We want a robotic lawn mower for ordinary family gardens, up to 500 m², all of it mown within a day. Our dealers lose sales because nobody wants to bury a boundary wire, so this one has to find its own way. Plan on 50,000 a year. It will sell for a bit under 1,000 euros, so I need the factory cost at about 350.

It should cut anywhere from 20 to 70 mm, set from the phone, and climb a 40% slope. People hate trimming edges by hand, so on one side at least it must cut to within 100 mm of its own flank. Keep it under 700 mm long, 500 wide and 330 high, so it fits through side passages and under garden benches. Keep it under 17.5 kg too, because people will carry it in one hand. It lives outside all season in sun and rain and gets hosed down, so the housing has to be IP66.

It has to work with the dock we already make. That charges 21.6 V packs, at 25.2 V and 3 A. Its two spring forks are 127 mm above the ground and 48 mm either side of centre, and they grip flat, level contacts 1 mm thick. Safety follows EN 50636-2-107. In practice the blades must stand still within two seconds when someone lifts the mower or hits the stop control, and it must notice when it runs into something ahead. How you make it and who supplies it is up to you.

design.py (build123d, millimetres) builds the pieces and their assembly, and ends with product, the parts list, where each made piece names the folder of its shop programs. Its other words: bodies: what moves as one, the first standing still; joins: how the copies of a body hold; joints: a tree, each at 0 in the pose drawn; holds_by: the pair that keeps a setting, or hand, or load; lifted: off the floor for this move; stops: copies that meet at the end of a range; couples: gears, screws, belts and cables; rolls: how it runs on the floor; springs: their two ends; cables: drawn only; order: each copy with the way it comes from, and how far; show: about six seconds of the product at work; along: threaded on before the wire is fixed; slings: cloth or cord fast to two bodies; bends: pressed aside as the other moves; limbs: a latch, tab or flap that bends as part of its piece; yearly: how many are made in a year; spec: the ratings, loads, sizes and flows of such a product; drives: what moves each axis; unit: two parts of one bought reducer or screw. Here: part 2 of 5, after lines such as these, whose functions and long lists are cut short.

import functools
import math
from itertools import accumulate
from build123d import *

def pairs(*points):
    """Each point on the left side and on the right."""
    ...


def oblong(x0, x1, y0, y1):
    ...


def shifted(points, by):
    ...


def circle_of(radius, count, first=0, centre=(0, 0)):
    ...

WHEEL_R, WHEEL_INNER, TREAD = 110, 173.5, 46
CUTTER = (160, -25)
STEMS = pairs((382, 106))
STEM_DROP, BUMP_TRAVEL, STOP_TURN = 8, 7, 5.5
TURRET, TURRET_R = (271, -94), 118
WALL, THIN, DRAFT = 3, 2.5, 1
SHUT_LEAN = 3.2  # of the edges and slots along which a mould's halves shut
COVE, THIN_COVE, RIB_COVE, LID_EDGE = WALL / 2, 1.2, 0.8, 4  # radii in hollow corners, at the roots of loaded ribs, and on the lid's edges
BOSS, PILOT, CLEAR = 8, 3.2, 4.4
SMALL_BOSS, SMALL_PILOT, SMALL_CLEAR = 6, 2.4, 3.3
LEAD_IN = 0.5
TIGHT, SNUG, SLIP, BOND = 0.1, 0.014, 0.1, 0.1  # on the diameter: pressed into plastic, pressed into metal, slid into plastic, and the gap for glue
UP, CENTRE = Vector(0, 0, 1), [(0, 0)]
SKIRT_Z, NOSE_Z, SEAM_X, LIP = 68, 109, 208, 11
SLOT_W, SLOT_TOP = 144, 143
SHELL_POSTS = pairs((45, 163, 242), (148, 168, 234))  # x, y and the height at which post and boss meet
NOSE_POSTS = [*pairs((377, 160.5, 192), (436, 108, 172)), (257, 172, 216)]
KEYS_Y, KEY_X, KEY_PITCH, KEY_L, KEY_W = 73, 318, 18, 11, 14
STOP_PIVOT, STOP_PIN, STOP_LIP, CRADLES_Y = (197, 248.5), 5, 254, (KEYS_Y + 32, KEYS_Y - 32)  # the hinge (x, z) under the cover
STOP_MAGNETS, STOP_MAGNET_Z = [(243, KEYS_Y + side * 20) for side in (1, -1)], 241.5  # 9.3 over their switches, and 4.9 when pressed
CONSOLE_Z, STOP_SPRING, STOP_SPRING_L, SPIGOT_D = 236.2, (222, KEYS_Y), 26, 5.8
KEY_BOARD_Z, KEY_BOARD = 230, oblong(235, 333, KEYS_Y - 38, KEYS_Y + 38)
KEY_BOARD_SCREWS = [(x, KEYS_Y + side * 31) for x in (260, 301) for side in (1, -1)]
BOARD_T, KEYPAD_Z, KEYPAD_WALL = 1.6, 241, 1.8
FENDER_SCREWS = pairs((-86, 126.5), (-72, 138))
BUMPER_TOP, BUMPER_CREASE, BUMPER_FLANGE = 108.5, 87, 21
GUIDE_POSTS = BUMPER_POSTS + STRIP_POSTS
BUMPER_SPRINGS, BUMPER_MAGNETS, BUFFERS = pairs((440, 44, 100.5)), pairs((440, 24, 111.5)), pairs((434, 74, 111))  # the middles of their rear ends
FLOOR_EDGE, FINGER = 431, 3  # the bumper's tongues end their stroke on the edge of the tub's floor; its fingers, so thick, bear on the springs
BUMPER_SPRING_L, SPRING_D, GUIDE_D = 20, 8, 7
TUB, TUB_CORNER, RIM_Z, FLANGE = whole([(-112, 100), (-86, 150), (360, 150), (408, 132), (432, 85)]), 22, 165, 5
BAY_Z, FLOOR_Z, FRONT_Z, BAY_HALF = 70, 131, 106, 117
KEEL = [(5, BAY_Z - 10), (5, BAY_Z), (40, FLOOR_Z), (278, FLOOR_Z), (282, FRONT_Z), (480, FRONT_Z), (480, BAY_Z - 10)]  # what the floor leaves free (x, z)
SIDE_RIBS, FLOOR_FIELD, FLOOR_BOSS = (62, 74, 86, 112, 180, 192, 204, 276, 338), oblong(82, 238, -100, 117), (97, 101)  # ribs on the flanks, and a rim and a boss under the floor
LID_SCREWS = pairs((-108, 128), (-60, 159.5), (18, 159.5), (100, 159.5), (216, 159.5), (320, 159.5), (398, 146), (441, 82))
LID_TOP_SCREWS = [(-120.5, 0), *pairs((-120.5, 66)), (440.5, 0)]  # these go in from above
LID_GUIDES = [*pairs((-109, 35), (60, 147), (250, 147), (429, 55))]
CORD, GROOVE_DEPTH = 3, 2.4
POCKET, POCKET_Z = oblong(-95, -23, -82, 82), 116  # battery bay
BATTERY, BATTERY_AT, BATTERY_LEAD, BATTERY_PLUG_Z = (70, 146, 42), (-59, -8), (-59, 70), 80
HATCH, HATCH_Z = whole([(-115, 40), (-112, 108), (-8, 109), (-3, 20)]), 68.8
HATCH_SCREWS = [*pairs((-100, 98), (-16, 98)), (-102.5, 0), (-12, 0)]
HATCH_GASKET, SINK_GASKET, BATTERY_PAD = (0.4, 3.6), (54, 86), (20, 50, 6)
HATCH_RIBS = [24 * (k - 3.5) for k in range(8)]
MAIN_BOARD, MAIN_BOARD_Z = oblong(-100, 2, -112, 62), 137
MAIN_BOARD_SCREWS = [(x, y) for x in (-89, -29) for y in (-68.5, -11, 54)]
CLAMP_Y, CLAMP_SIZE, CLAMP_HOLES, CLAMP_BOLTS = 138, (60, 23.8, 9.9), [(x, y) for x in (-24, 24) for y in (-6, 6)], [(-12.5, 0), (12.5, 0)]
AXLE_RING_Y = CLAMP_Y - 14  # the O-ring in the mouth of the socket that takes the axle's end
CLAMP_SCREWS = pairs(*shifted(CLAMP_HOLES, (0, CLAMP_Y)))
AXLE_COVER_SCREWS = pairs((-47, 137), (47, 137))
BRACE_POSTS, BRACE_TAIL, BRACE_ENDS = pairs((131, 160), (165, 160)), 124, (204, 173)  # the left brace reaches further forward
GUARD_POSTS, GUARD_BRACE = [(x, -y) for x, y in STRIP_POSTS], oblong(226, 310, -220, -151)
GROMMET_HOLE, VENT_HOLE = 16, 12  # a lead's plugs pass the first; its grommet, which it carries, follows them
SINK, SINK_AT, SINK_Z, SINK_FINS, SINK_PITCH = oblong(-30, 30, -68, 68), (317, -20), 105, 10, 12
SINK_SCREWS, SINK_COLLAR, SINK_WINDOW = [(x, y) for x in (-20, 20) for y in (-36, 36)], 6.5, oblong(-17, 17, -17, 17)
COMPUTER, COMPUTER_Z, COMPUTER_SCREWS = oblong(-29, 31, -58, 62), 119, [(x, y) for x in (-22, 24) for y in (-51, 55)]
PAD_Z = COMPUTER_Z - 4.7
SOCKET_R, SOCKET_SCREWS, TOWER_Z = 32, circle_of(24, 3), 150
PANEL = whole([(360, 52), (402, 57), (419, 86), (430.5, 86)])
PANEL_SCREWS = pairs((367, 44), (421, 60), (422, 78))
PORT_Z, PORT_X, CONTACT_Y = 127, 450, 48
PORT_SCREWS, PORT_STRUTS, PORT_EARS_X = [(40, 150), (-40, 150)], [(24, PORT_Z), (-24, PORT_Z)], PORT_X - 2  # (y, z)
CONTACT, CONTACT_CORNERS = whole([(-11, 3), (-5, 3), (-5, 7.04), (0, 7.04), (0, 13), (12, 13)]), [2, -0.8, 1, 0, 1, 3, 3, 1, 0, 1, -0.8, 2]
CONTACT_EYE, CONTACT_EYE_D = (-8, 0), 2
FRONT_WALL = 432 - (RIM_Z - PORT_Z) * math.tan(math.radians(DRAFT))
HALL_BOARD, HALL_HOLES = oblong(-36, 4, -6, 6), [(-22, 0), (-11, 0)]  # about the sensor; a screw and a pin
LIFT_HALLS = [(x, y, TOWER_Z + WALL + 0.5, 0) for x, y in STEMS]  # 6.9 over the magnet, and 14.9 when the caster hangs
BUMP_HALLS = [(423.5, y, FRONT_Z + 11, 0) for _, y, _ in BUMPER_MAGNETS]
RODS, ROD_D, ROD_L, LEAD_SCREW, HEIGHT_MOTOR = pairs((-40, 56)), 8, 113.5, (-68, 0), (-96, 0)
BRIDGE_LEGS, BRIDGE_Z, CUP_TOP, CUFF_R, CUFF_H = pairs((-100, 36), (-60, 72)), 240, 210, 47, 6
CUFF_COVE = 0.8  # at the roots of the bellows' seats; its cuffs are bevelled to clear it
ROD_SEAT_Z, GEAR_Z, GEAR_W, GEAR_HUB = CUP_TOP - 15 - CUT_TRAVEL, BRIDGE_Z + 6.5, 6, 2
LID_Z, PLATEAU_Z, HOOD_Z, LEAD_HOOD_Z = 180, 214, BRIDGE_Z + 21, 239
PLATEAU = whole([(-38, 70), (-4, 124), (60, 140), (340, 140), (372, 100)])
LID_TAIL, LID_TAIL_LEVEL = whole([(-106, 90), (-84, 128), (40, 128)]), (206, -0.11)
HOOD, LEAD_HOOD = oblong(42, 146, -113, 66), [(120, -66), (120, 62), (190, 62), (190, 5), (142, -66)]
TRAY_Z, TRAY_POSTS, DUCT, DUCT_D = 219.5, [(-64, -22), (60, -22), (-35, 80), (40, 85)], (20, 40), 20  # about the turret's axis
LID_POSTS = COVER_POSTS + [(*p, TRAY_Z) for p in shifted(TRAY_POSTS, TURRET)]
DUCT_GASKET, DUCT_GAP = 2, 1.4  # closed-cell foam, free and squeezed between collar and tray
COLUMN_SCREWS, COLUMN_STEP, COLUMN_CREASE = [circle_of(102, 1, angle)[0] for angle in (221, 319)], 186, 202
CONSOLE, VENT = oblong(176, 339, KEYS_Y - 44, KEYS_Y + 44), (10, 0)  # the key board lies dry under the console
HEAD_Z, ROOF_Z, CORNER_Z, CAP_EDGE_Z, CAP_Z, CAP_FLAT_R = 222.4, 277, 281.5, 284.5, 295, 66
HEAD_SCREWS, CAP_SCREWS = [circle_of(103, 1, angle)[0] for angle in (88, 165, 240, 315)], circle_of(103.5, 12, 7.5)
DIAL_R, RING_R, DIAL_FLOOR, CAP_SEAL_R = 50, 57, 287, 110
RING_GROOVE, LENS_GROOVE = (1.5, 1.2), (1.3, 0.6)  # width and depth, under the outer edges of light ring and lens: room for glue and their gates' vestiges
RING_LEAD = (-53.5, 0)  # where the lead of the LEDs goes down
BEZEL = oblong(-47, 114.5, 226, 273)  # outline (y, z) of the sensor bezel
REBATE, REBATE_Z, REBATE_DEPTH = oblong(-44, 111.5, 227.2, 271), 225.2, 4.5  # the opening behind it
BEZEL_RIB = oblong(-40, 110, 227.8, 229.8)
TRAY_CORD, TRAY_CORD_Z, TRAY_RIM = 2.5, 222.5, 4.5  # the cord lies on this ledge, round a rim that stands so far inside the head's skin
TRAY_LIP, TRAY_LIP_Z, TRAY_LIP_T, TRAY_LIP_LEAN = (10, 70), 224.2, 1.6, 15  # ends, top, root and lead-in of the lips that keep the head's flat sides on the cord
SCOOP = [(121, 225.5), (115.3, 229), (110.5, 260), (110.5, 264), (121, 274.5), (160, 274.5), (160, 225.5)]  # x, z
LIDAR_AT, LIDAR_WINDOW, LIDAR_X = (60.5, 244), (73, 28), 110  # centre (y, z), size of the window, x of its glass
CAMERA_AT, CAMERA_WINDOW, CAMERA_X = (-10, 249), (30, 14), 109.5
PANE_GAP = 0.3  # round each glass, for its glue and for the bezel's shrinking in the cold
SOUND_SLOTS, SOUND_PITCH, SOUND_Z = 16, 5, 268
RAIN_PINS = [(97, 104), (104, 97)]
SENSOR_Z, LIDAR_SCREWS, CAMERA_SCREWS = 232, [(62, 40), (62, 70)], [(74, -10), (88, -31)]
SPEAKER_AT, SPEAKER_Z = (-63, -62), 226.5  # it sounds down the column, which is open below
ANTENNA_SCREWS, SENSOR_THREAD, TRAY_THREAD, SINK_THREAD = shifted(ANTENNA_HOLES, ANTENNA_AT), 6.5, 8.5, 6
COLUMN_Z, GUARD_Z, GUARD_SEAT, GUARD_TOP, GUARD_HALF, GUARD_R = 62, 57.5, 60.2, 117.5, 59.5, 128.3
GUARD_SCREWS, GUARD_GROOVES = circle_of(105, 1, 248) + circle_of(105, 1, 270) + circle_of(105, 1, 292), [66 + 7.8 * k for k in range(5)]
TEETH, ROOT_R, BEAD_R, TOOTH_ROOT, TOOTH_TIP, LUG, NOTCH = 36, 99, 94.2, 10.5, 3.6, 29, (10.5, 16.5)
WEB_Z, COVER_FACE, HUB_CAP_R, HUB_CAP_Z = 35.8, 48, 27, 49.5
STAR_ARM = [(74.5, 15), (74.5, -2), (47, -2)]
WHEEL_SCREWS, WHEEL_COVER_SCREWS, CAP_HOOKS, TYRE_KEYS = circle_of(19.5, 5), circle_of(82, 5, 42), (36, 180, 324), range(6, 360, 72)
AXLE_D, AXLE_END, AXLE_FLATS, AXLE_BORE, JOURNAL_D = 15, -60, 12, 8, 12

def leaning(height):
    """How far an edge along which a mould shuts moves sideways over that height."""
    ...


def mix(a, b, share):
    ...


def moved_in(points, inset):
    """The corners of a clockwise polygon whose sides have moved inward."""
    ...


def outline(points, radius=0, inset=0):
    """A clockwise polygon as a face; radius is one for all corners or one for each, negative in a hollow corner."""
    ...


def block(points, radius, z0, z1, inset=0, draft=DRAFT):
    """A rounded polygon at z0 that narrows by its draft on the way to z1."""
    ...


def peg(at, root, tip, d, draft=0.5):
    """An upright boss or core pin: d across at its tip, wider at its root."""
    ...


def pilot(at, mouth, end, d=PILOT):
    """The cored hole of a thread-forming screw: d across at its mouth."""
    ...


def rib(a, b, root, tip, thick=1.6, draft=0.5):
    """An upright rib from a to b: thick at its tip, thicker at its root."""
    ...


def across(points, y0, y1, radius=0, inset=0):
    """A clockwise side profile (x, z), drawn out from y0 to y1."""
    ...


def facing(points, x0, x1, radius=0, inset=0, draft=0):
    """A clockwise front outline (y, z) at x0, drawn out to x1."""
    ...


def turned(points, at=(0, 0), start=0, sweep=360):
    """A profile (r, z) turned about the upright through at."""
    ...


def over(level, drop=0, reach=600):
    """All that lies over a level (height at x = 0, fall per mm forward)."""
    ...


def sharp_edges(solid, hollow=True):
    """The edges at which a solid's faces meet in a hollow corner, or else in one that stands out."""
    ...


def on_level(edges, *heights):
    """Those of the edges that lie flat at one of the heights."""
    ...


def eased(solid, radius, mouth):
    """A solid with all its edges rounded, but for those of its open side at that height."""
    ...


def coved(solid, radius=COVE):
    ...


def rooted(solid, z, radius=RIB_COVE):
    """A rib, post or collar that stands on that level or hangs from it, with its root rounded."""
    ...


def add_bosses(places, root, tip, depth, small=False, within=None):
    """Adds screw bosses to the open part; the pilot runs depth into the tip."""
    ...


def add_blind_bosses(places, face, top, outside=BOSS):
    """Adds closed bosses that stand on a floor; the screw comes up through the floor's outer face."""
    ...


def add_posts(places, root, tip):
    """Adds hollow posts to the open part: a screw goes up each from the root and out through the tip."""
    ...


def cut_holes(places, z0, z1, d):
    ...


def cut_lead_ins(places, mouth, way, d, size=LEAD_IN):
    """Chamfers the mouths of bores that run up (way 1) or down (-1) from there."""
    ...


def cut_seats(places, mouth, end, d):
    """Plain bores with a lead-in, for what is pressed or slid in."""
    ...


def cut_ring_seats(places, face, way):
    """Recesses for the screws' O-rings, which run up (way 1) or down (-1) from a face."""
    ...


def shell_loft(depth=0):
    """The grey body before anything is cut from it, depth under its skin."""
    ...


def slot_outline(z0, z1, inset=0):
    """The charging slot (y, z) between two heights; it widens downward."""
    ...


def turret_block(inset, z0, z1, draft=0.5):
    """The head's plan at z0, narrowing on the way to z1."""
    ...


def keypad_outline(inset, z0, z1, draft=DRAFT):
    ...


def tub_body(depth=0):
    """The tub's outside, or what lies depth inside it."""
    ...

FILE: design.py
def ears(places, radius, z0, z1):
    """Lugs that reach out from the tub's flange to the given places."""
    edge = outline(TUB, TUB_CORNER, -FLANGE + 1.5)
    with BuildSketch(Plane.XY.offset(z0)) as lugs:
        for x, y, *_ in places:
            root = edge.outer_wire().closest_points((x, y, 0))[0]
            way = (Vector(x, y) - root) / 2
            with Locations(root + way):
                SlotCenterPoint((0, 0), way, 2 * radius)
        add(edge, mode=Mode.SUBTRACT)
    return [Solid.extrude(face, UP * (z1 - z0)) for face in lugs.sketch.faces()]


def stays(places, offsets, deep):
    """Webs from the tub's wall out to the posts on its lugs; deep ones run down as far as the wall does."""
    wall, webs = outline(TUB, TUB_CORNER, 2).outer_wire(), []
    for x, y, *_ in places:
        root = wall.closest_points((x, y, 0))[0]
        side, low = (Vector(x, y) - root).cross(UP).normalized(), BUMPER_TOP + 1.5 if deep and x > KEEL[4][0] else FLOOR_Z + 2
        webs += [rib(tuple(root + side * k), tuple(Vector(x, y) + side * k), RIM_Z - 1, low, 1.8) for k in offsets]
    return webs


def hall_holes(hall):
    """Where a Hall board's screw and its locating pin stand."""
    return [circle_of(x, 1, hall[3], hall[:2])[0] for x, _ in HALL_HOLES]


def add_hall_seats(halls, screw_root, pin_root):
    for hall in halls:
        screw, pin = hall_holes(hall)
        add_bosses([screw], screw_root, hall[2], 9, small=True)
        add([peg(pin, pin_root, hall[2], 4.4), peg(pin, hall[2], hall[2] + 2.5, 3, 0)])


def cut_rod_seats(places, mouth, end):
    """The left rod stands in a round seat; the right one finds its own place in an oblong."""
    left, right = places
    half = (ROD_D + SLIP) / 2
    cut_seats([left], mouth, end, 2 * half)
    add(block(shifted(oblong(-half, half, -half - 0.3, half + 0.3), right), 3, mouth, end, draft=0), mode=Mode.SUBTRACT)
    cut_lead_ins([right], mouth, math.copysign(1, end - mouth), 2 * half + 0.6)


def axle_socket(side):
    """Hangs from the floor against the wall of the rear bay, and carries the axle's inner end."""
    eye = across([(-12.2, FLOOR_Z + 2), (12.2, FLOOR_Z + 2), (11.8, WHEEL_R - 11.8), (-11.8, WHEEL_R - 11.8)], -200, 200, [0, 0, 11.5, 11.5])
    return eye & block(oblong(-20, 20, *sorted((side * (BAY_HALF - 1.5), side * (CLAMP_Y - CLAMP_SIZE[1] / 2 - 0.1)))), 0, FLOOR_Z + 1, WHEEL_R - 15)


def axle_bore(side, end=CLAMP_Y - CLAMP_SIZE[1] / 2):
    """The socket's bore, with the seat of the O-ring at its mouth."""
    bore, seat, start, step = (AXLE_D + SLIP) / 2, AXLE_D / 2 + 1.6, BAY_HALF - WALL - 1, AXLE_RING_Y - 1
    return Location((0, 0, WHEEL_R), (-90 * side, 0, 0)) * turned([(0, start), (bore, start), (bore, step), (seat, step), (seat, step + 2), (seat + LEAD_IN, step + 2.6), (seat + LEAD_IN, end), (0, end)])


def front_hole(end=FRONT_WALL + 1):
    """The way of the charging lead through the front wall."""
    return Plane.YZ * peg((0, PORT_Z), FRONT_WALL - WALL - 0.3, end, GROMMET_HOLE, 0)


def make_chassis_tub():
    floor, front, hanging = FLOOR_Z + WALL, FRONT_Z + WALL, GUIDE_POSTS + BRACE_POSTS + GUARD_POSTS
    with BuildPart() as part:
        add(tub_body())
        add(block(TUB, TUB_CORNER, RIM_Z - 4.5, RIM_Z, -FLANGE, 0))
        fillet(sharp_edges(part.part), COVE)
        add(stays(SHELL_POSTS + NOSE_POSTS, (-6.5, 6.5), False) + stays(hanging, (0,), True))
        add([rib((x, y - math.copysign(6, y)), (x, y), RIM_Z - 1, FLOOR_Z + 2) for x, y in pairs(*[(x, 154.5) for x in SIDE_RIBS])])
        add(eased(tub_body(WALL), COVE, RIM_Z), mode=Mode.SUBTRACT)
        # Rim: lugs, posts for shell, bumper and side strip, and the groove of the sealing cord
        add(ears(LID_SCREWS + BRACE_POSTS + GUARD_POSTS, 7, RIM_Z - WALL, RIM_Z) + ears(GUIDE_POSTS, 7.8, RIM_Z - WALL, RIM_Z) + ears(SHELL_POSTS + NOSE_POSTS, 8.4, RIM_Z - WALL, RIM_Z))
        cut_holes(LID_SCREWS, RIM_Z - 5, RIM_Z, CLEAR)
        add(ears(LID_TOP_SCREWS, 5, RIM_Z - WALL, RIM_Z) + [peg(p, RIM_Z - 1, RIM_Z - 16, BOSS) for p in LID_TOP_SCREWS])
        add([pilot(p, RIM_Z, RIM_Z - 14) for p in LID_TOP_SCREWS], mode=Mode.SUBTRACT)
        for x, y, z in SHELL_POSTS + NOSE_POSTS:
            add_posts([(x, y)], RIM_Z - 2, z)
        add([rooted(peg(p, RIM_Z - 1, BUMPER_TOP + 0.4, 12) if p in GUIDE_POSTS else peg(p, RIM_Z - 1, BUMPER_TOP, 10), RIM_Z - WALL, THIN_COVE) for p in hanging])
        add([peg(p, BUMPER_TOP + 1, BUMPER_TOP - WALL, GUIDE_D, 0) for p in GUIDE_POSTS])
        add([peg(p, RIM_Z, BUMPER_TOP + 16, 5.5) for p in hanging] + [pilot(p, BUMPER_TOP - WALL, BUMPER_TOP + 14) for p in hanging], mode=Mode.SUBTRACT)
        with BuildSketch(Plane.XY.offset(RIM_Z)):
            add(outline(TUB, TUB_CORNER, -2.3))
            add(outline(TUB, TUB_CORNER, 1.5), mode=Mode.SUBTRACT)
        extrude(amount=-GROOVE_DEPTH, mode=Mode.SUBTRACT)
        # Rear bay: hatch, main board, axle clamps, axle covers and rear cover
        add_blind_bosses([p for p in HATCH_SCREWS if p != HATCH_SCREWS[4]], BAY_Z, BAY_Z + 15)
        add_blind_bosses(HATCH_SCREWS[4:5], BAY_Z, BAY_Z + 15, 10.5)
        add_bosses(MAIN_BOARD_SCREWS, POCKET_Z + 1, MAIN_BOARD_Z, 17, small=True)
        add([rib((x, BATTERY_AT[1] + BATTERY[1] / 2 + 0.1), (x, 83), POCKET_Z + 1, POCKET_Z - 12) for x in (-79, -39)])
        cut_holes([BATTERY_LEAD], POCKET_Z - 1, POCKET_Z + 4, GROMMET_HOLE)
        add_blind_bosses(AXLE_COVER_SCREWS + FENDER_SCREWS, FLOOR_Z, FLOOR_Z + 16)
        add([rib((-59, side * (BAY_HALF - 1.5)), (-59, side * 149), FLOOR_Z + 1, FLOOR_Z - 6) for side in (1, -1)])
        # Each axle has two supports: its end in a socket, and its clamp between two cheeks, on bosses that ribs tie to the bay's wall
        row, cheek = CLAMP_HOLES[-1][0], CLAMP_SIZE[0] / 2 + 1.2
        for side in (1, -1):
            add([rib((way * x, side * (BAY_HALF - 1.5)), (way * x, side * (CLAMP_Y + 9)), FLOOR_Z + 1, tip, 2) for x, tip in ((row, WHEEL_R + 10.5), (cheek, WHEEL_R + 6)) for way in (1, -1)])
            add(axle_socket(side))
            hollow = block(oblong(-9.2, 9.2, *sorted((side * (BAY_HALF + 0.3), side * (AXLE_RING_Y - 1)))), 1, floor + 1, WHEEL_R + 7)
            add([axle_bore(side), hollow - Plane.XZ * peg((0, WHEEL_R), -200, 200, AXLE_D + 2 * WALL, 0)], mode=Mode.SUBTRACT)
        add([rib((x, y), (math.copysign(cheek, x), y), FLOOR_Z + 1, WHEEL_R + 10.5, 2) for x, y in CLAMP_SCREWS])
        add_bosses(CLAMP_SCREWS, FLOOR_Z + 1, WHEEL_R + 10, 12.5)
        # Middle floor: collar of the bellows, seats of rods, lead screw and bridge, and stiffening ribs
        add([rib((x, y0), (x, y1), FLOOR_Z + 1, floor + 9) for x, y0, y1 in ((225, -148, 148), (160, 36, 148), (160, -148, -86), (80, 30, 148), (80, -148, -80))])
        add([rib((44, y), (276, y), FLOOR_Z + 1, floor + 7) for y in (95, -122)])
        add(rooted(peg(CUTTER, floor, floor + CUFF_H, 2 * CUFF_R, 0), floor, CUFF_COVE))
        add(peg(CUTTER, floor + CUFF_H + 1, FLOOR_Z - 1, 2 * CUFF_R - 5.4), mode=Mode.SUBTRACT)
        add([peg(p, FLOOR_Z + 1, ROD_SEAT_Z, 13) for p in shifted(RODS, CUTTER)] + [peg(*shifted([LEAD_SCREW], CUTTER), FLOOR_Z + 1, floor + 7, 12)])
        cut_rod_seats(shifted(RODS, CUTTER), ROD_SEAT_Z, floor + 1)
        cut_seats(shifted([LEAD_SCREW], CUTTER), floor + 7, floor, 7 + SLIP)
        add_bosses(shifted(BRIDGE_LEGS, CUTTER), FLOOR_Z + 1, floor + 14, 14.5)
        add(block(FLOOR_FIELD, 14, FLOOR_Z + 1, FLOOR_Z - 3) - block(FLOOR_FIELD, 14, FLOOR_Z - 4, FLOOR_Z + 2, 2))
        add(peg(FLOOR_BOSS, FLOOR_Z + 1, FLOOR_Z - 6, BOSS) - pilot(FLOOR_BOSS, FLOOR_Z - 6, FLOOR_Z))
        # Front floor: heat sink, computer, casters, nose panel, Hall boards and charging port
        add(block(shifted(SINK_WINDOW, SINK_AT), 4, FRONT_Z - 1, front + 1, draft=0), mode=Mode.SUBTRACT)
        cut_holes(shifted(SINK_SCREWS, SINK_AT), FRONT_Z - 1, front + 1, SMALL_CLEAR)
        add_bosses(shifted(COMPUTER_SCREWS, SINK_AT), FRONT_Z + 1, COMPUTER_Z, 10, small=True)
        add([turned([(35.8, FRONT_Z + 1), (38.2, FRONT_Z + 1), (37.9, FRONT_Z - 5), (36.1, FRONT_Z - 5)], p, math.copysign(215, p[1]) - 75, 150) for p in STEMS])
        add_blind_bosses([p for stem in STEMS for p in shifted(SOCKET_SCREWS, stem)] + PANEL_SCREWS, FRONT_Z, FRONT_Z + 16)
        add([rib(hall_holes(hall)[0], (hall[0] - 15.5, hall[1]), FRONT_Z + 1, TOWER_Z) for hall in LIFT_HALLS])
        add_hall_seats(LIFT_HALLS, FRONT_Z + 1, TOWER_Z + 1)
        add_hall_seats(BUMP_HALLS, FRONT_Z + 1, FRONT_Z + 1)
        add([Plane.YZ * peg(p, FRONT_WALL - 1, PORT_EARS_X, BOSS) for p in PORT_SCREWS])
        add([front_hole(), *[Plane.YZ * pilot(p, PORT_EARS_X, PORT_EARS_X - 14.5) for p in PORT_SCREWS]], mode=Mode.SUBTRACT)
    return part.part


def lid_body(depth=0):
    """The lid's outside, or what lies depth inside it: a low tray, with tail, raised middle, hoods and console on it."""
    tail = block(LID_TAIL, 15, LID_Z - 5, PLATEAU_Z, depth, 3) - over(LID_TAIL_LEVEL, depth)
    steps = [(block(TUB, TUB_CORNER, RIM_Z, LID_Z - depth, depth, 2), RIM_Z), (tail, LID_Z - 5), (block(PLATEAU, 20, LID_Z - 5, PLATEAU_Z - depth, depth, 3), LID_Z - 5),
             *[(block(plan, radius, PLATEAU_Z - 5, z - depth, depth, 2), PLATEAU_Z - 5) for plan, radius, z in ((HOOD, 10, HOOD_Z), (LEAD_HOOD, 10, LEAD_HOOD_Z), (CONSOLE, 6, CONSOLE_Z))]]
    tray, *raised = (eased(step, max(LID_EDGE - depth, COVE), foot) for step, foot in steps)
    return coved(tray + raised)


def make_chassis_lid():
    """Seals the tub, and carries turret, top cover, keys and stop button."""
    duct, (pivot, pivot_z), curb = shifted([DUCT], TURRET), STOP_PIVOT, CONSOLE_Z + 2.3
    with BuildPart() as part:
        add(lid_body())
        add(block(TUB, TUB_CORNER, RIM_Z, RIM_Z + WALL, -FLANGE, 0))
        fillet(on_level(sharp_edges(part.part), RIM_Z + WALL), COVE)
        add(ears(LID_SCREWS + LID_TOP_SCREWS + shifted(COLUMN_SCREWS, TURRET), 5, RIM_Z, RIM_Z + WALL))
        add(lid_body(WALL), mode=Mode.SUBTRACT)
        add_blind_bosses(LID_SCREWS, RIM_Z, RIM_Z + 16)
        cut_holes(LID_TOP_SCREWS, RIM_Z, RIM_Z + WALL, CLEAR)
        # Bevelled ribs reach down into the tub, and lead the lid onto its seal
        spigot = block(TUB, TUB_CORNER, RIM_Z, RIM_Z - 5, WALL + 0.2, 15) + lid_body(1)
        inward = [Vector(0, -y).normalized() if abs(y) > 100 else Vector(-x, 0).normalized() for x, y in LID_GUIDES]
        add([rib(tuple(Vector(p) - way * 2), tuple(Vector(p) + way * 5), LID_Z - 1, RIM_Z - 5, 2) & spigot for p, way in zip(LID_GUIDES, inward)])
        add_bosses(shifted(COLUMN_SCREWS, TURRET), RIM_Z + 1, COLUMN_STEP, 18)
        for x, y, z in LID_POSTS:
            add_posts([(x, y)], PLATEAU_Z - WALL + 0.5, z)
            cut_ring_seats([(x, y)], z, -1)
        add(peg(*duct, PLATEAU_Z - 1, TRAY_Z - DUCT_GAP, DUCT_D + 7))
        add(peg(*duct, PLATEAU_Z - 4, TRAY_Z, DUCT_D), mode=Mode.SUBTRACT)
        cut_holes([VENT], PLATEAU_Z - 4, PLATEAU_Z + 1, VENT_HOLE)
        add([rib((x, -136.5), (x, CONSOLE[0][1] + 2), PLATEAU_Z - 1, PLATEAU_Z - 13) for x in (252, 322)])
        add(rib(*shifted([HEIGHT_MOTOR, LEAD_SCREW], CUTTER), HOOD_Z - 1, GEAR_Z + GEAR_W + 1.2))  # keeps the gears on their shafts
        # Console: the groove of the keypad's skirt, the keys' window, room for the Hall switches, and the key board's bosses
        add(keypad_outline(-1.4, CONSOLE_Z - 1, curb) - keypad_outline(0.1, curb + 0.5, CONSOLE_Z))
        add(keypad_outline(KEYPAD_WALL - 0.2, CONSOLE_Z - 1, curb))
        add(keypad_outline(3.1, KEY_BOARD_Z, curb, 0), mode=Mode.SUBTRACT)
        cut_holes(STOP_MAGNETS, KEY_BOARD_Z, CONSOLE_Z - 2.2, 6)
        add([peg(p, CONSOLE_Z - 1, CONSOLE_Z + 6, SMALL_BOSS) for p in KEY_BOARD_SCREWS])
        add_bosses(KEY_BOARD_SCREWS, CONSOLE_Z - 1, KEY_BOARD_Z + BOARD_T, 9, small=True)
        # The stop button's cradles, its spring's spigot, and the rib that ends its stroke
        add([rib((pivot - 5.5, y), (pivot + 5.5, y), CONSOLE_Z - 1, pivot_z + STOP_PIN / 2 - 0.3, 3.2) for y in CRADLES_Y])
        add(across(oblong(pivot - STOP_PIN / 2 - 0.2, pivot + STOP_PIN / 2 + 0.2, pivot_z - STOP_PIN / 2 - 0.3, 260), CONSOLE[0][1], CONSOLE[1][1], [2.6, 0, 0, 2.6]), mode=Mode.SUBTRACT)
        add(peg(STOP_SPRING, CONSOLE_Z - 1, CONSOLE_Z + 5, SPIGOT_D))
        add(rib((STOP_LIP - 4, KEYS_Y - 15), (STOP_LIP - 4, KEYS_Y + 15), CONSOLE_Z - 1, pivot_z - (STOP_LIP - 3 - pivot) * math.tan(math.radians(STOP_TURN)), 2))
    return part.part

def make_battery_hatch():
    def plate(depth):
        return block(oblong(-101, -25, -92, 92), 8, HATCH_Z + depth, HATCH_Z - 5.5 + depth, depth - 1.5, 20)
    with BuildPart() as part:
        add(block(HATCH, [60, 12, 12, 60, 60, 12, 12, 60], HATCH_Z, HATCH_Z - WALL))
        add(plate(0))
        add(block(oblong(-96, -30, -87, 87), 3, HATCH_Z - 6, HATCH_Z - 5, draft=30), mode=Mode.SUBTRACT)
        add(block(POCKET, 6, HATCH_Z + 1, HATCH_Z - 2.5, 3, 10), mode=Mode.SUBTRACT)
        add([rib((-89, y), (-29, y), HATCH_Z - 3, BAY_Z, 2) for y in (-55, -7, 41)])  # the battery lies on these
        x, y = BATTERY_AT[0], BATTERY_AT[1] + BATTERY[1] / 2 + 9.7
        add(rib((x - 7, y), (x + 7, y), HATCH_Z - 3, BATTERY_PLUG_Z, 2))  # keeps the plug in its socket
        add([rib((-113, y), (-97, y), HATCH_Z - 1, HATCH_Z - 8) for y in HATCH_RIBS if abs(y) < 70] + [rib((-111.5, y), (-97, y), HATCH_Z - 1, HATCH_Z - 8) for y in HATCH_RIBS if abs(y) > 70])
        add(block(POCKET, 6, HATCH_Z - 1, BAY_Z, -5.4) - block(POCKET, 6, BAY_Z + 1, HATCH_Z - 2, -3.8))  # fence of the gasket
        add([peg(p, HATCH_Z - 1, BAY_Z, 7, 0) for p in HATCH_SCREWS])
        cut_holes(HATCH_SCREWS, HATCH_Z - 7, HATCH_Z - WALL, 9)
        cut_holes(HATCH_SCREWS, HATCH_Z - 7, BAY_Z, CLEAR)
    return part.part


def make_hatch_gasket():
    """Closed-cell foam, squeezed by 40% when the hatch sits on its fence."""
    with BuildPart() as part:
        with BuildSketch():
            add(outline(POCKET, 6, -HATCH_GASKET[1]))
            add(outline(POCKET, 6, -HATCH_GASKET[0]), mode=Mode.SUBTRACT)
        extrude(amount=2)
    return part.part


def make_battery_pad():
    with BuildPart() as part:
        with BuildSketch():
            RectangleRounded(*BATTERY_PAD[:2], 5)
        extrude(amount=BATTERY_PAD[2])
    return part.part


def make_sink_gasket():
    """Closed-cell foam, squeezed by a third when the heat sink's collars meet the tub."""
    with BuildPart() as part:
        with BuildSketch():
            RectangleRounded(*SINK_GASKET, 6)
            add(outline(SINK_WINDOW, 4, -1), mode=Mode.SUBTRACT)
            with Locations(SINK_SCREWS):
                Circle(SINK_COLLAR / 2 + 0.25, mode=Mode.SUBTRACT)
        extrude(amount=1.5)
    return part.part


def make_heat_sink(cast=False):
    """The ribbed plate between the casters; its pad reaches up to the computer's module."""
    with BuildPart() as part:
        add(block(SINK, 11, SINK_Z, SINK_Z - WALL, draft=2))
        for k in range(SINK_FINS):
            y = SINK_PITCH * (k - (SINK_FINS - 1) / 2)
            add(rib((-28.5, y), (28.5, y), SINK_Z - 1, SINK_Z - 10, 2, 3))
        add([peg(p, SINK_Z - 1, z, SINK_COLLAR, 3) for p in SINK_SCREWS for z in (SINK_Z - 9, FRONT_Z)])
        if not cast:
            add([under(p, FRONT_Z) * tapped(3, 2.5, SINK_THREAD) for p in SINK_SCREWS], mode=Mode.SUBTRACT)
        add(block(SINK_WINDOW, 4, SINK_Z - 1, COMPUTER_Z - 4, 0.6, 3))
        add(block(oblong(-13.2, 13.2, -13.2, 13.2), 1, COMPUTER_Z - 4, PAD_Z, draft=10), mode=Mode.SUBTRACT)
        add(block(SINK_WINDOW, 4, SINK_Z - 11, COMPUTER_Z - 7, 3, 3) - [rib((-20, y), (20, y), COMPUTER_Z, SINK_Z - 10, 2, 1.5) for y in (-SINK_PITCH / 2, SINK_PITCH / 2)], mode=Mode.SUBTRACT)
    return part.part


def panel_body(depth=0):
    """Keel, ramps and cheeks that guide the nose into the dock."""
    def fin(x0, x1, y0, y1, z, rise):
        return block(oblong(x0, x1, y0, y1), 3 + 0.8 * depth, FRONT_Z + depth / 10, z + depth, depth, 2) & across(
            [(x0 - 1, z + rise), (x0 - 1, 120), (x1 + 1, 120), (x1 + 1, z - 1), (x0 + 16, z - 1)], y0 - 1, y1 + 1, inset=depth)
    return [fin(368, 452, -10, 10, 76, 22), *[fin(378, 430, *sorted((s * 13, s * 34)), 88, 12) for s in (1, -1)], *[fin(380, 438, *sorted((s * 37, s * 51)), 72, 26) for s in (1, -1)]]


def over_cages():
    """Room for the bumper's tongues, which cover the springs."""
    return block(oblong(FLOOR_EDGE - 0.3, 480, -60, 60), 0, BUMPER_TOP - WALL - 0.5, FRONT_Z + 1, draft=0)


def make_nose_panel():
    with BuildPart() as part:
        add(block(PANEL, 5, FRONT_Z, FRONT_Z - WALL))
        for fin in panel_body():
            add(fin)
            fillet(on_level(sharp_edges(part.part), FRONT_Z - WALL), THIN_COVE)
        add([rib((PANEL[0][0] + 3, y), (381, y), FRONT_Z - 1, FRONT_Z - 8) for y in (-50, -26, 26, 50)])
        for x, y, z in BUMPER_SPRINGS:  # a cage holds each spring pressed; the bumper's finger enters it through a slot
            end = x + BUMPER_SPRING_L + 0.4
            add(block(oblong(x - 4, end + THIN, y - 6.8, y + 6.8), 0, FRONT_Z, z - 6.6))
            add(facing(oblong(y - 4.3, y + 4.3, z - 4.1, FRONT_Z + 1), x, end, [4, 0, 0, 4]), mode=Mode.SUBTRACT)
            add(rib((end - BUMP_TRAVEL - 2, y), (end + 5, y), FRONT_Z + 1, z - 7, FINGER + 1.8), mode=Mode.SUBTRACT)
        add([*[eased(room, THIN_COVE, FRONT_Z + THIN / 10) for room in panel_body(THIN)], over_cages()], mode=Mode.SUBTRACT)
        cut_holes(PANEL_SCREWS, FRONT_Z - 4, FRONT_Z, CLEAR)
    return part.part


def axle_cover_body(depth=0):
    def barrel(half, flare, z, radius, y0, y1):
        body = across([(-half - flare, 145), (half + flare, 145), (half, z), (-half, z)], y0 - 5, y1 + 5, [0, 0, radius, radius], depth) & block(oblong(-60, 60, y0, y1), 0, 146, 60, depth)
        return eased(body, THIN_COVE, 145 - depth) if depth else body
    return barrel(36.2, leaning(73), 72, 36, 85, 152) + barrel(41, 1.2, 74, 12, 143, 168.5)


def axle_notch(grow=0):
    half, foot = 17.8, WHEEL_R - 18.5
    mouth = half + leaning(140 - foot)
    return across([(-mouth, 140), (mouth, 140), (half, foot), (-half, foot)], 160, 200, [0, 0, 18, 18], -grow)


def beside_bay(inset=0):
    return block(oblong(-70, 70, BAY_HALF + 1.5, 200), 0, FLOOR_Z, 60, inset, 0.6)


def make_axle_cover():
    """The short housing between tub and wheel."""
    with BuildPart() as part:
        add(axle_cover_body())
        with BuildSketch(Plane.XY.offset(FLOOR_Z)):
            with Locations((0, AXLE_COVER_SCREWS[0][1])):
                SlotCenterToCenter(2 * abs(AXLE_COVER_SCREWS[0][0]), 12)
        extrude(amount=-WALL)
        add([axle_cover_body(THIN), axle_notch()], mode=Mode.SUBTRACT)
        cut_holes(AXLE_COVER_SCREWS[::2], FLOOR_Z - 4, FLOOR_Z + 1, CLEAR)
        add(beside_bay(), mode=Mode.INTERSECT)
    return part.part


def wing_brace(end):
    """A ribbed plate that backs the left wing and closes the gap under it."""
    under_face = BUMPER_TOP - WALL
    with BuildPart() as part:
        add(block([(BRACE_TAIL, 151), (BRACE_TAIL, 201.2), (158, 204.6), (end, 204.6 + (end - 158) / 28), (end, 151)], [3, 1, 0, 1, 3], BUMPER_TOP, under_face))
        add([rib((x, 168), (x, 200), under_face + 1, under_face - 4) for x in range(BRACE_TAIL + 6, end - 3, 12)])
        add([rib(a, b, under_face + 1, under_face - 5, 2) for a, b in (((BRACE_TAIL + 2, 188), (min(end - 2, 192), 168)), ((148, 153), (136, 185)), ((148, 153), (158, 176)))])  # gussets round the screws
        cut_holes(BRACE_POSTS[::2], under_face, BUMPER_TOP, CLEAR)
    return part.part


def make_left_brace():
    return wing_brace(BRACE_ENDS[0])


def make_right_brace():
    return mirror(wing_brace(BRACE_ENDS[1]), Plane.XZ)


def make_guard_brace():
    """A ribbed plate that backs the turret's apron, and leads a knock on the side guard into the tub."""
    under_face = BUMPER_TOP - WALL
    with BuildPart() as part:
        add(block(GUARD_BRACE, 3, BUMPER_TOP, under_face))
        add([rib((x, -171), (x, -220), under_face + 1, under_face - 4) for x in range(GUARD_BRACE[0][0] + 6, GUARD_BRACE[2][0], 12)])
        add(peg(TURRET, BUMPER_TOP, under_face - 5, 2 * (TURRET_R - 5), DRAFT), mode=Mode.INTERSECT)
        cut_holes(GUARD_POSTS, under_face, BUMPER_TOP, CLEAR)
    return part.part


def funnel(grow=0):
    """The mouth that takes the dock's tongue."""
    sections = [Plane.YZ.offset(x) * outline(section, 5.5, -grow)
                for x, section in ((PORT_X - grow, oblong(-65, 65, PORT_Z - 8, PORT_Z + 8)), (472.5 + grow / 10, slot_outline(NOSE_Z + 2.3, SLOT_TOP - 2.3, 2.1)))]
    return Solid.make_loft([s.outer_wire() for s in sections], ruled=True)


def port_nose(depth=0):
    return facing(oblong(-17, 17, PORT_Z - 6.5, PORT_Z + 6.5), PORT_X - 1 - 1.5 * depth, PORT_X + 9 - depth, 3, depth, 2)


def port_ear(at, front=PORT_EARS_X + WALL):
    y, z = at
    return facing(oblong(y - 7, y + 7, PORT_Z + 9, z + 7), PORT_EARS_X, front, [0, 6.5, 6.5, 0])


def make_charging_port():
    with BuildPart() as part:
        add(funnel(2))
        add(funnel(), mode=Mode.SUBTRACT)
        fillet(sharp_edges(part.part), 1)
        add(shell_loft(0.6), mode=Mode.INTERSECT)
        add(port_nose())
        add(port_nose(2), mode=Mode.SUBTRACT)
        with BuildSketch(Plane.YZ.offset(PORT_X + 9)):
            with Locations((-7.5, PORT_Z), (7.5, PORT_Z)):
                Circle(4)
        extrude(amount=-0.9, mode=Mode.SUBTRACT)
        for side in (1, -1):
            add(facing(oblong(side * 31 - 1, side * 31 + 1, PORT_Z - 11, PORT_Z + 11), PORT_X - 1, PORT_X + 10, draft=1) & funnel(1))
            window = oblong(side * CONTACT_Y - 15.6, side * CONTACT_Y + 15.6, PORT_Z - 6, PORT_Z + 6)
            add(facing(window, PORT_X - 1, PORT_X + 3, 5.5, draft=1) - facing(window, PORT_X + 4, PORT_X - 2, 5.5, 1.3, 1))
            add(facing(oblong(side * CONTACT_Y - 9, side * CONTACT_Y + 9, PORT_Z - 2.5, PORT_Z + 2.5), PORT_X - 1, PORT_X - 5, draft=1))
            add(facing(oblong(side * CONTACT_Y - 7, side * CONTACT_Y + 7, PORT_Z - 0.5, PORT_Z + 0.5), PORT_X - 6, PORT_X + 1, inset=-0.12, draft=0.5), mode=Mode.SUBTRACT)
        # Two struts lead the dock's push into the tub; two ears, screwed on from the front, are centred on its bosses
        add([Plane.YZ * peg(p, PORT_X - 1, FRONT_WALL + 0.05, 5) for p in PORT_STRUTS])
        add([port_ear(p) for p in PORT_SCREWS] + [Plane.YZ * peg(p, PORT_EARS_X + 1, PORT_EARS_X - 2, BOSS + 4) for p in PORT_SCREWS])
        add([Plane.YZ * (peg(p, PORT_EARS_X - 2, PORT_EARS_X, BOSS + 0.2, 5) + peg(p, PORT_EARS_X - 1, PORT_EARS_X + WALL, CLEAR, 0)) for p in PORT_SCREWS], mode=Mode.SUBTRACT)
    return part.part


def make_charging_contact():
    """A blade for the dock's fork, a straight tang, and an eye into which the lead is soldered before the port is fitted."""
    with BuildPart() as part:
        with BuildSketch():
            add(outline(CONTACT, CONTACT_CORNERS))
            with Locations(CONTACT_EYE):
                Circle(CONTACT_EYE_D / 2, mode=Mode.SUBTRACT)
        extrude(amount=1)
    return part.part


def head_body(depth=0):
    corner = block(oblong(26 + depth, 130, 26 + depth, 130), 0, ROOF_Z - 5, CORNER_Z - depth) - peg((0, 0), CORNER_Z + 1, ROOF_Z - 6, 2 * (TURRET_R + 0.6 * depth), DRAFT)
    return turret_block(depth, HEAD_Z, CORNER_Z + 1) & (peg((0, 0), HEAD_Z - 1, ROOF_Z - depth, 400, 0) + corner)


def scoop(depth=0):
    """The hollow across the head's face, between brow and sill."""
    return across(SCOOP, -80, 150, inset=-depth)


def bezel_window(grow=0):
    return facing(BEZEL, 125, 103, 1.5, -grow - 0.2, 0.6)


def behind_bezel(gap=0):
    """All that lies behind the bezel's skin and a gap for glue."""
    return turret_block(THIN + gap, HEAD_Z - 1, ROOF_Z + 1) - scoop(THIN + gap)


def head_opening():
    """The rebate in which the bezel is glued, and the opening behind it."""
    return (bezel_window() - behind_bezel(BOND)) + facing(REBATE, 125, 92, 1.5, -0.2, 0.6) + scoop()


def head_room():
    """The hollow of the head; a frame stays behind the bezel as its seat."""
    beside = [(-130, -130), (-130, 130), (104, 130), (104, 0), (90, 0), (90, BEZEL[0][0] - WALL), (130, BEZEL[0][0] - WALL), (130, -130)]
    return head_body(WALL) & (block(beside, 0, HEAD_Z, CORNER_Z, draft=0.5) + turret_block(REBATE_DEPTH, HEAD_Z, CORNER_Z) + peg((0, 0), HEAD_Z, REBATE_Z, 400, 0))


def on_flat_sides(shape):
    """What is drawn at the head's front, there and at its left side."""
    return [shape, shape.mirror(Plane((0, 0, 0), z_dir=(1, -1, 0)))]


def lip_wedge(top, play=0, end_play=0):
    """All that lies outside the leaning face of the tray's front lip."""
    plan = oblong(TURRET_R - TRAY_LIP_T - play, TURRET_R + 2, TRAY_LIP[0] - end_play, TRAY_LIP[1] + end_play)
    return block(plan, 0, TRAY_Z + THIN, top, draft=TRAY_LIP_LEAN)


def lip_rebates():
    """The room for the tray's lips in the head's foot."""
    return on_flat_sides(lip_wedge(TRAY_LIP_Z + 0.3, SLIP / 2, 1))


def make_turret_head():
    with BuildPart() as part:
        add(head_body())
        add([head_room(), turret_block(WALL - 0.8, HEAD_Z, HEAD_Z + 1, 40)], mode=Mode.SUBTRACT)
        fillet(on_level(sharp_edges(part.part), ROOF_Z - WALL).filter_by(GeomType.CIRCLE), COVE)
        for r in (CAP_SEAL_R - 2.8, CAP_SEAL_R + 1.4):  # the groove of the cap's cord lies between these
            add(turned([(r, ROOF_Z - 1), (r + 0.05, ROOF_Z + 1.5), (r + 1.35, ROOF_Z + 1.5), (r + 1.4, ROOF_Z - 1)]))
        cut_holes([(0, 0)], ROOF_Z - 4, ROOF_Z + 1, 168)
        cut_holes(CAP_SCREWS, ROOF_Z - 4, ROOF_Z + 1, SMALL_CLEAR)
        add([peg(p, ROOF_Z - 1, HEAD_Z, BOSS + 0.6) for p in HEAD_SCREWS])
        add([peg(p, ROOF_Z, HEAD_Z + 16, 4.6) for p in HEAD_SCREWS] + [pilot(p, HEAD_Z, HEAD_Z + 14) for p in HEAD_SCREWS], mode=Mode.SUBTRACT)
        add(peg(mix(*RAIN_PINS, 0.5), CORNER_Z + 1, CORNER_Z - 0.8, 18, 30), mode=Mode.SUBTRACT)  # the dish of the rain sensor
        add([peg(p, CORNER_Z - 1.5, CORNER_Z - 7, 6.5) for p in RAIN_PINS])
        cut_holes(RAIN_PINS, CORNER_Z - 8, CORNER_Z, 3 + BOND)
        add(head_opening(), mode=Mode.SUBTRACT)
        add(lip_rebates(), mode=Mode.SUBTRACT)
    return part.part


def bezel_dishes(grow=0):
    """The sloping surrounds of the two windows."""
    def dish(at, size, x, spread):
        sections = [Plane.YZ.offset(depth) * outline(shifted(oblong(-size[0] / 2 - dy, size[0] / 2 + dy, -size[1] / 2 - low, size[1] / 2 + high), at), 3, -grow)
                    for depth, dy, low, high in ((x - 1.3 * grow, 0.5, 0.5, 0.5), (TURRET_R + 0.5, *spread))]
        return Solid.make_loft([s.outer_wire() for s in sections], ruled=True)
    return [dish(LIDAR_AT, LIDAR_WINDOW, LIDAR_X, (5, 0.7, 2)), dish(CAMERA_AT, CAMERA_WINDOW, CAMERA_X, (12, 13, 6))]


def pane(at, size, x0, x1, inset=0):
    return facing(shifted(oblong(-size[0] / 2, size[0] / 2, -size[1] / 2, size[1] / 2), at), x0, x1, 3, inset)


def make_sensor_bezel():
    """The face of the head, with the windows of LiDAR and camera and the sound slots; a piece of its own"""
    with BuildPart() as part:
        add(turret_block(0, HEAD_Z, ROOF_Z) - behind_bezel())
        add([dish & turret_block(1, HEAD_Z, ROOF_Z) for dish in bezel_dishes(2)])
        add((facing(BEZEL_RIB, TURRET_R, 95, draft=0.5) & turret_block(1, HEAD_Z, ROOF_Z)) - turret_block(10.5, HEAD_Z, ROOF_Z))  # keeps the head's sill straight on the tray's cord
        add(bezel_window(-0.1), mode=Mode.INTERSECT)
        add([scoop(), *bezel_dishes()], mode=Mode.SUBTRACT)
        for at, size, x in ((LIDAR_AT, LIDAR_WINDOW, LIDAR_X), (CAMERA_AT, CAMERA_WINDOW, CAMERA_X)):
            add([pane(at, size, x + 0.1, x - 1, -PANE_GAP), pane(at, size, x, x - 4, 1.5)], mode=Mode.SUBTRACT)
        with BuildSketch(Plane.YZ.offset(TURRET_R - 10)):
            with Locations((LIDAR_AT[0], SOUND_Z)):
                with GridLocations(SOUND_PITCH, 1, SOUND_SLOTS, 1):
                    Rectangle(2, 3.4)
            with Locations((CAMERA_AT[0], SOUND_Z)):
                Rectangle(12, 2)
        extrude(amount=11, taper=0.6, mode=Mode.SUBTRACT)
    return part.part


def make_turret_cap():
    rim, groove, groove_z = TURRET_R - 0.4, RING_R - RING_GROOVE[0], DIAL_FLOOR - RING_GROOVE[1]
    with BuildPart() as part:
        with BuildSketch(Plane.XZ):
            Polygon((0, DIAL_FLOOR), (groove - 0.1, DIAL_FLOOR), (groove, groove_z), (RING_R, groove_z),
                    (RING_R + 0.2, CAP_Z), (CAP_FLAT_R, CAP_Z), (rim - 0.2, CAP_EDGE_Z), (rim, ROOF_Z + 0.4), (rim - 2.6, ROOF_Z + 0.4),
                    (rim - 2.7, CAP_EDGE_Z - 2), (CAP_FLAT_R - 0.3, CAP_Z - THIN), (RING_R + 2.6, CAP_Z - THIN), (RING_R + 2.4, groove_z - THIN), (groove, groove_z - THIN),
                    (groove - 4, DIAL_FLOOR - THIN), (0, DIAL_FLOOR - THIN), align=None)
        revolve(axis=Axis.Z)
        fillet(sharp_edges(part.part).sort_by(SortBy.RADIUS)[1:], THIN_COVE)
        wide, deep = LENS_GROOVE
        add(turned([(DIAL_R - wide, DIAL_FLOOR), (DIAL_R, DIAL_FLOOR), (DIAL_R - 0.1, DIAL_FLOOR - deep), (DIAL_R - wide + 0.1, DIAL_FLOOR - deep)]), mode=Mode.SUBTRACT)
        add(turned([(CAP_SEAL_R - 1.1, CAP_EDGE_Z), (CAP_SEAL_R + 1.1, CAP_EDGE_Z), (CAP_SEAL_R + 1, ROOF_Z + 1.5), (CAP_SEAL_R - 1, ROOF_Z + 1.5)]))  # presses the cord
        add_bosses(CAP_SCREWS, CAP_EDGE_Z + 1.5, ROOF_Z, 7.5, small=True)
        add(block(oblong(-38, -31, -14, 14), 2, DIAL_FLOOR - 3, DIAL_FLOOR + 1, draft=0), mode=Mode.SUBTRACT)  # way of the ribbon
        cut_holes([RING_LEAD], DIAL_FLOOR - 3, DIAL_FLOOR + 1, 3)
    return part.part


def make_display_lens():
    with BuildPart() as part:
        with BuildSketch(Plane.XZ):
            Polygon((0, 7.8), (DIAL_R - 0.3, 7.8), (DIAL_R - 0.1, 0), (DIAL_R - 2.1, 0), (DIAL_R - 2.3, 5.8), (0, 5.8), align=None)
        revolve(axis=Axis.Z)
        fillet(sharp_edges(part.part), 1)
    return part.part


def make_light_ring():
    """A channel of opal plastic over the LEDs round the display."""
    with BuildPart() as part:
        with BuildSketch(Plane.XZ):
            Polygon((DIAL_R, 0), (DIAL_R + 0.1, 7.8), (RING_R - 0.2, 7.8), (RING_R - 0.1, 0), (RING_R - 1.3, 0), (RING_R - 1.4, 6.4), (DIAL_R + 1.3, 6.4), (DIAL_R + 1.2, 0), align=None)
        revolve(axis=Axis.Z)
        fillet(sharp_edges(part.part), 0.7)
    return part.part


def make_sensor_tray(cast=False):
    """Floor of the head, bracket of LiDAR and camera, and the antenna's ground plane."""
    top = TRAY_Z + 2.5
    with BuildPart() as part:
        add(turret_block(3.2, top, TRAY_Z, 2))
        add((turret_block(3.2, top, TRAY_CORD_Z, 2) + turret_block(TRAY_RIM - 0.1, top - 1, REBATE_Z - 0.2, 2)) - turret_block(TRAY_RIM + 1.9, top + 5, top, 3))
        add(on_flat_sides(block(oblong(TURRET_R - TRAY_RIM, TURRET_R, *TRAY_LIP), 0, top, TRAY_Z, draft=2)))
        add(on_flat_sides(lip_wedge(TRAY_LIP_Z) & turret_block(0, top, REBATE_Z, 2)))
        add(peg(DUCT, top - 1, top + 5, DUCT_D + 4.6, 2))  # a kerb keeps water from the duct
        add([peg(p, top - 1, SENSOR_Z, 6.5, 2) for p in LIDAR_SCREWS + CAMERA_SCREWS + ANTENNA_SCREWS] + [peg(p, top - 1, top + 11, 8.5, 2) for p in TRAY_POSTS])
        if not cast:
            add([under(p, SENSOR_Z) * tapped(3, 2.5, SENSOR_THREAD) for p in LIDAR_SCREWS + CAMERA_SCREWS + ANTENNA_SCREWS], mode=Mode.SUBTRACT)
            add([at(p, TRAY_Z) * tapped(4, 3.3, TRAY_THREAD) for p in TRAY_POSTS], mode=Mode.SUBTRACT)
        add([peg(p, top - 1, HEAD_Z, 9, 3) for p in HEAD_SCREWS])
        add([peg(p, HEAD_Z, TRAY_Z, CLEAR, 3) for p in HEAD_SCREWS] + [peg(DUCT, top + 5, TRAY_Z, DUCT_D, 3)], mode=Mode.SUBTRACT)
        cut_ring_seats(HEAD_SCREWS, HEAD_Z, -1)
        add(turned([(12.4, top - 1), (12.6, SPEAKER_Z), (14.4, SPEAKER_Z), (14.6, top - 1)], SPEAKER_AT))
        add([peg(p, top, TRAY_Z, 6, 3) for p in [SPEAKER_AT, *circle_of(8.4, 6, 0, SPEAKER_AT)]], mode=Mode.SUBTRACT)  # sound holes
    return part.part


def make_duct_gasket():
    with BuildPart() as part:
        with BuildSketch():
            Circle(DUCT_D / 2 + 3.5)
            Circle(DUCT_D / 2, mode=Mode.SUBTRACT)
        extrude(amount=DUCT_GASKET)
    return part.part


def column_body(depth=0, z0=COLUMN_Z):
    """A slim cone that draws in between two creases."""
    rows = [(2.8, z0), (1.6, COLUMN_STEP), (0.85, COLUMN_CREASE), (0.5, HEAD_Z - 0.6)]
    return turned([(0, z0), *[(TURRET_R - inset - depth, z) for inset, z in rows], (0, rows[-1][1])])


def column_edge(inset=0):
    """What stays of the column, seen from the side: a band under the head, and the apron that runs down from it."""
    foot, tail = 72, -97.5
    half = foot + leaning(COLUMN_STEP - COLUMN_Z)
    side = [(tail - leaning(230 - COLUMN_STEP), 230), (125, 230), (124, COLUMN_STEP), (half, COLUMN_STEP), (foot, COLUMN_Z), (-foot, COLUMN_Z), (-half, COLUMN_STEP), (tail, COLUMN_STEP)]
    return across(side, -130, 0, inset=inset) & block(oblong(-130, 130, -140, -19), 0, 225, 50, inset, SHUT_LEAN)


def make_turret_column():
    with BuildPart() as part:
        add(column_body())
        add(column_body(THIN, COLUMN_Z - 1), mode=Mode.SUBTRACT)
        add(turned([(98, COLUMN_Z), (98, COLUMN_Z + THIN), (114, COLUMN_Z + THIN), (114, COLUMN_Z)], start=243, sweep=54))
        with BuildSketch(Plane.XY.offset(COLUMN_STEP)):
            for x, y in COLUMN_SCREWS:
                way = Vector(x, y).normalized() * 3.5
                with Locations(Vector(x, y) + way):
                    SlotCenterPoint((0, 0), way, 13)
        extrude(amount=WALL)
        add(column_edge(), mode=Mode.INTERSECT)
        cut_holes(COLUMN_SCREWS, COLUMN_STEP - 1, COLUMN_STEP + 4, CLEAR)
        add_blind_bosses(GUARD_SCREWS, COLUMN_Z, COLUMN_Z + 15)
    return part.part


def guard_body(depth=0):
    section = [(90, GUARD_Z - 0.5), (90, GUARD_TOP + 0.6), (123, GUARD_TOP), (GUARD_R - 1, 99), (GUARD_R, 80), (GUARD_R - 1, 61), (GUARD_R - 4, GUARD_Z)]
    ends = [(-GUARD_HALF + 1, -135), (-GUARD_HALF, -70), (GUARD_HALF, -70), (GUARD_HALF - 1, -135)]
    return turned(moved_in(section, 1.5 * depth), start=225, sweep=90) & block(ends, 0, 50, 125, depth, 0)


def guard_holes():
    return [peg(p, 50, GUARD_SEAT, 8.4, 1) + peg(p, 52, COLUMN_Z + 1, CLEAR, 1) for p in GUARD_SCREWS]


def column_room(grow=0, top=GUARD_TOP + 2):
    """Where the column stands, over the guard's floor."""
    fall = leaning(1)
    return peg((0, 0), top, GUARD_Z, 2 * (TURRET_R - 2.05 + grow), 0.68) & Rot(0, 0, 90) * over((COLUMN_Z - 0.2 - 100 * fall, fall), grow / 4)


def make_side_guard():
    """The ribbed rubbing strip on the edge-mowing side."""
    over_pads = Rot(0, 0, 90) * over((COLUMN_Z - 1, 0.009))
    with BuildPart() as part:
        add(guard_body())
        add([guard_body(THIN), column_room()], mode=Mode.SUBTRACT)
        add([(block(oblong(x - 5, x + 5, -130, y + 5), 0, GUARD_Z + 1, COLUMN_Z + 1, draft=0) & guard_body(1)) - over_pads for x, y in GUARD_SCREWS])
        add(peg((0, 0), 50, COLUMN_Z, 2 * 96, 0), mode=Mode.SUBTRACT)
        for z in GUARD_GROOVES:
            add(turned([(GUARD_R + 1, z - 2.2), (GUARD_R - 2.2, z - 0.8), (GUARD_R - 2.2, z + 0.8), (GUARD_R + 1, z + 2.2)], start=230, sweep=80), mode=Mode.SUBTRACT)
        add(guard_holes(), mode=Mode.SUBTRACT)
    return part.part


def rim_key(turn):
    """A groove across the rim, which the tyre fills."""
    return rib(*circle_of(BEAD_R - 1.7, 1, turn), *circle_of(BEAD_R + 1, 1, turn), WEB_Z + WALL + 0.5, 1.5, 5)


def make_tyre():
    """Lugs in two staggered rows, each notched so that it bites with two points."""
    with BuildPart() as lug:
        with BuildSketch():
            Polygon((ROOT_R - 1.5, -TOOTH_ROOT / 2 - 0.4), (WHEEL_R - 0.02, -TOOTH_TIP / 2), (WHEEL_R - 0.02, TOOTH_TIP / 2), (ROOT_R - 1.5, TOOTH_ROOT / 2 + 0.4), align=None)
        extrude(amount=LUG)
        with BuildSketch(Plane.XZ):
            Polygon((WHEEL_R + 1, NOTCH[0] - 1), (WHEEL_R - 5, NOTCH[0] + 0.5), (WHEEL_R - 5, NOTCH[1] - 0.5), (WHEEL_R + 1, NOTCH[1] + 1), align=None)
        extrude(amount=10, both=True, mode=Mode.SUBTRACT)
    with BuildPart() as part:
        with BuildSketch(Plane.XZ):
            Polygon((BEAD_R - 0.1, 0), (ROOT_R - 0.3, 0), (ROOT_R, TREAD / 2), (ROOT_R - 0.3, TREAD), (BEAD_R + 0.3, TREAD), (BEAD_R + 0.2, WEB_Z + 5), (BEAD_R - 3, WEB_Z + 5), (BEAD_R - 3, WEB_Z + 3),
                    (BEAD_R - 0.5, WEB_Z + 3), align=None)
        revolve(axis=Axis.Z)
        rows = (Pos(0, 0, 0.5), Pos(0, 0, TREAD - 0.5) * Rot(180, 0, 0))
        add([Rot(0, 0, 360 * k / TEETH - 90) * rows[k % 2] * lug.part for k in range(TEETH)])
        add([rim_key(turn) for turn in TYRE_KEYS])
    return part.part


def star(inset, z):
    """The five-armed window of the wheel cover."""
    corners = [Vector(p).rotate(Axis.Z, -72 * k) for k in range(5) for p in STAR_ARM]
    return (Pos(0, 0, z) * outline([(p.X, p.Y) for p in corners], [5, 5, -11.5] * 5, inset)).outer_wire()


def star_window(grow=0):
    return Solid.make_loft([star(0.3 - grow, WEB_Z + 2.5), star(-7.2 - grow, COVER_FACE + 0.5)], ruled=True)


def wheel_dome(depth=0):
    with BuildPart() as dome:
        with BuildSketch(Plane.XZ):
            with BuildLine():
                edge = (BEAD_R - 0.3 - depth, TREAD - 0.6 - depth)
                TangentArc((0, COVER_FACE - depth), edge, tangent=(1, 0))
                Polyline(edge, (edge[0] + 0.1, WEB_Z + 5 - depth), (0, WEB_Z + 5 - depth), (0, COVER_FACE - depth))
            make_face()
        revolve(axis=Axis.Z)
    return dome.part


def make_wheel_cover():
    with BuildPart() as part:
        add(wheel_dome())
        add(wheel_dome(2.2), mode=Mode.SUBTRACT)
        add(star_window(2.6) & wheel_dome(1.1).fuse(peg((0, 0), WEB_Z, WEB_Z + 6, 180, 0)) & over((WEB_Z + WALL, 0)))
        fillet(sharp_edges(part.part), THIN_COVE)
        add(star_window(), mode=Mode.SUBTRACT)
        add_bosses(WHEEL_COVER_SCREWS, TREAD - 1, WEB_Z - 2, 10, small=True)
    return part.part


def hook_window(turn, top):
    return turned([(24.2, WEB_Z - 1), (26.5, WEB_Z - 1), (26.2, top), (24.2, top)], start=turn - 9, sweep=18)


def make_rim():
    """Carries the tyre; its black face shows through the cover's window."""
    face = WEB_Z + WALL
    with BuildPart() as part:
        with BuildSketch(Plane.XZ):
            Polygon((13.1, WEB_Z), (BEAD_R - 4.3, WEB_Z), (BEAD_R - 3.6, 0), (BEAD_R - 0.1, 0), (BEAD_R - 0.5, face), (13.1, face), align=None)
        revolve(axis=Axis.Z)
        fillet(sharp_edges(part.part), COVE)
        add([rib(*circle_of(76, 1, turn), *circle_of(BEAD_R - 3, 1, turn), WEB_Z + 1, 14) for turn in range(24, 384, 36)])
        add([rim_key(turn) for turn in TYRE_KEYS], mode=Mode.SUBTRACT)
        add([peg(p, WEB_Z + 1, WEB_Z - 4.5, 11) for p in WHEEL_COVER_SCREWS])
        add([peg(p, face, WEB_Z - 2, SMALL_BOSS + 0.5) for p in WHEEL_COVER_SCREWS], mode=Mode.SUBTRACT)
        cut_holes(WHEEL_COVER_SCREWS, WEB_Z - 5, WEB_Z, SMALL_CLEAR)
        cut_holes(WHEEL_SCREWS, WEB_Z, face, 4.5)
        for turn in CAP_HOOKS:  # hooks of the cap, each over a window
            add(turned([(22.6, face - 1), (22.8, face + 7), (24.1, face + 7), (24.8, face + 4.4), (24.8, face + 4), (24.2, face + 3.4), (24.2, face - 1)], start=turn - 8, sweep=16))
            add(hook_window(turn, face), mode=Mode.SUBTRACT)
    return part.part


def make_hub_cap():
    """Snaps over the rim's hooks, and is prised off at the notch."""
    face = WEB_Z + WALL
    with BuildPart() as part:
        with BuildSketch(Plane.XZ):
            Polygon((0, HUB_CAP_Z), (HUB_CAP_R - 3.5, HUB_CAP_Z), (HUB_CAP_R - 0.2, HUB_CAP_Z - 2.5), (HUB_CAP_R, face), (25.1, face), (24.47, face + 2.2), (24.43, face + 3.6), (24.9, face + 4.07),
                    (24.8, HUB_CAP_Z - 3.4), (22.8, HUB_CAP_Z - 2), (0, HUB_CAP_Z - 2), align=None)
        revolve(axis=Axis.Z)
        add(block(oblong(-3, 3, 20, 30), 0, face, face + 1.2, draft=5), mode=Mode.SUBTRACT)
    return part.part


def tapped(d, drill, depth):
    """A blind tapped hole along z, drilled on by half its size."""
    end = depth + d / 2
    return turned([(0, 0), (d / 2, 0), (d / 2, depth), (drill / 2, depth), (drill / 2, end), (0, end + 0.3 * drill)])
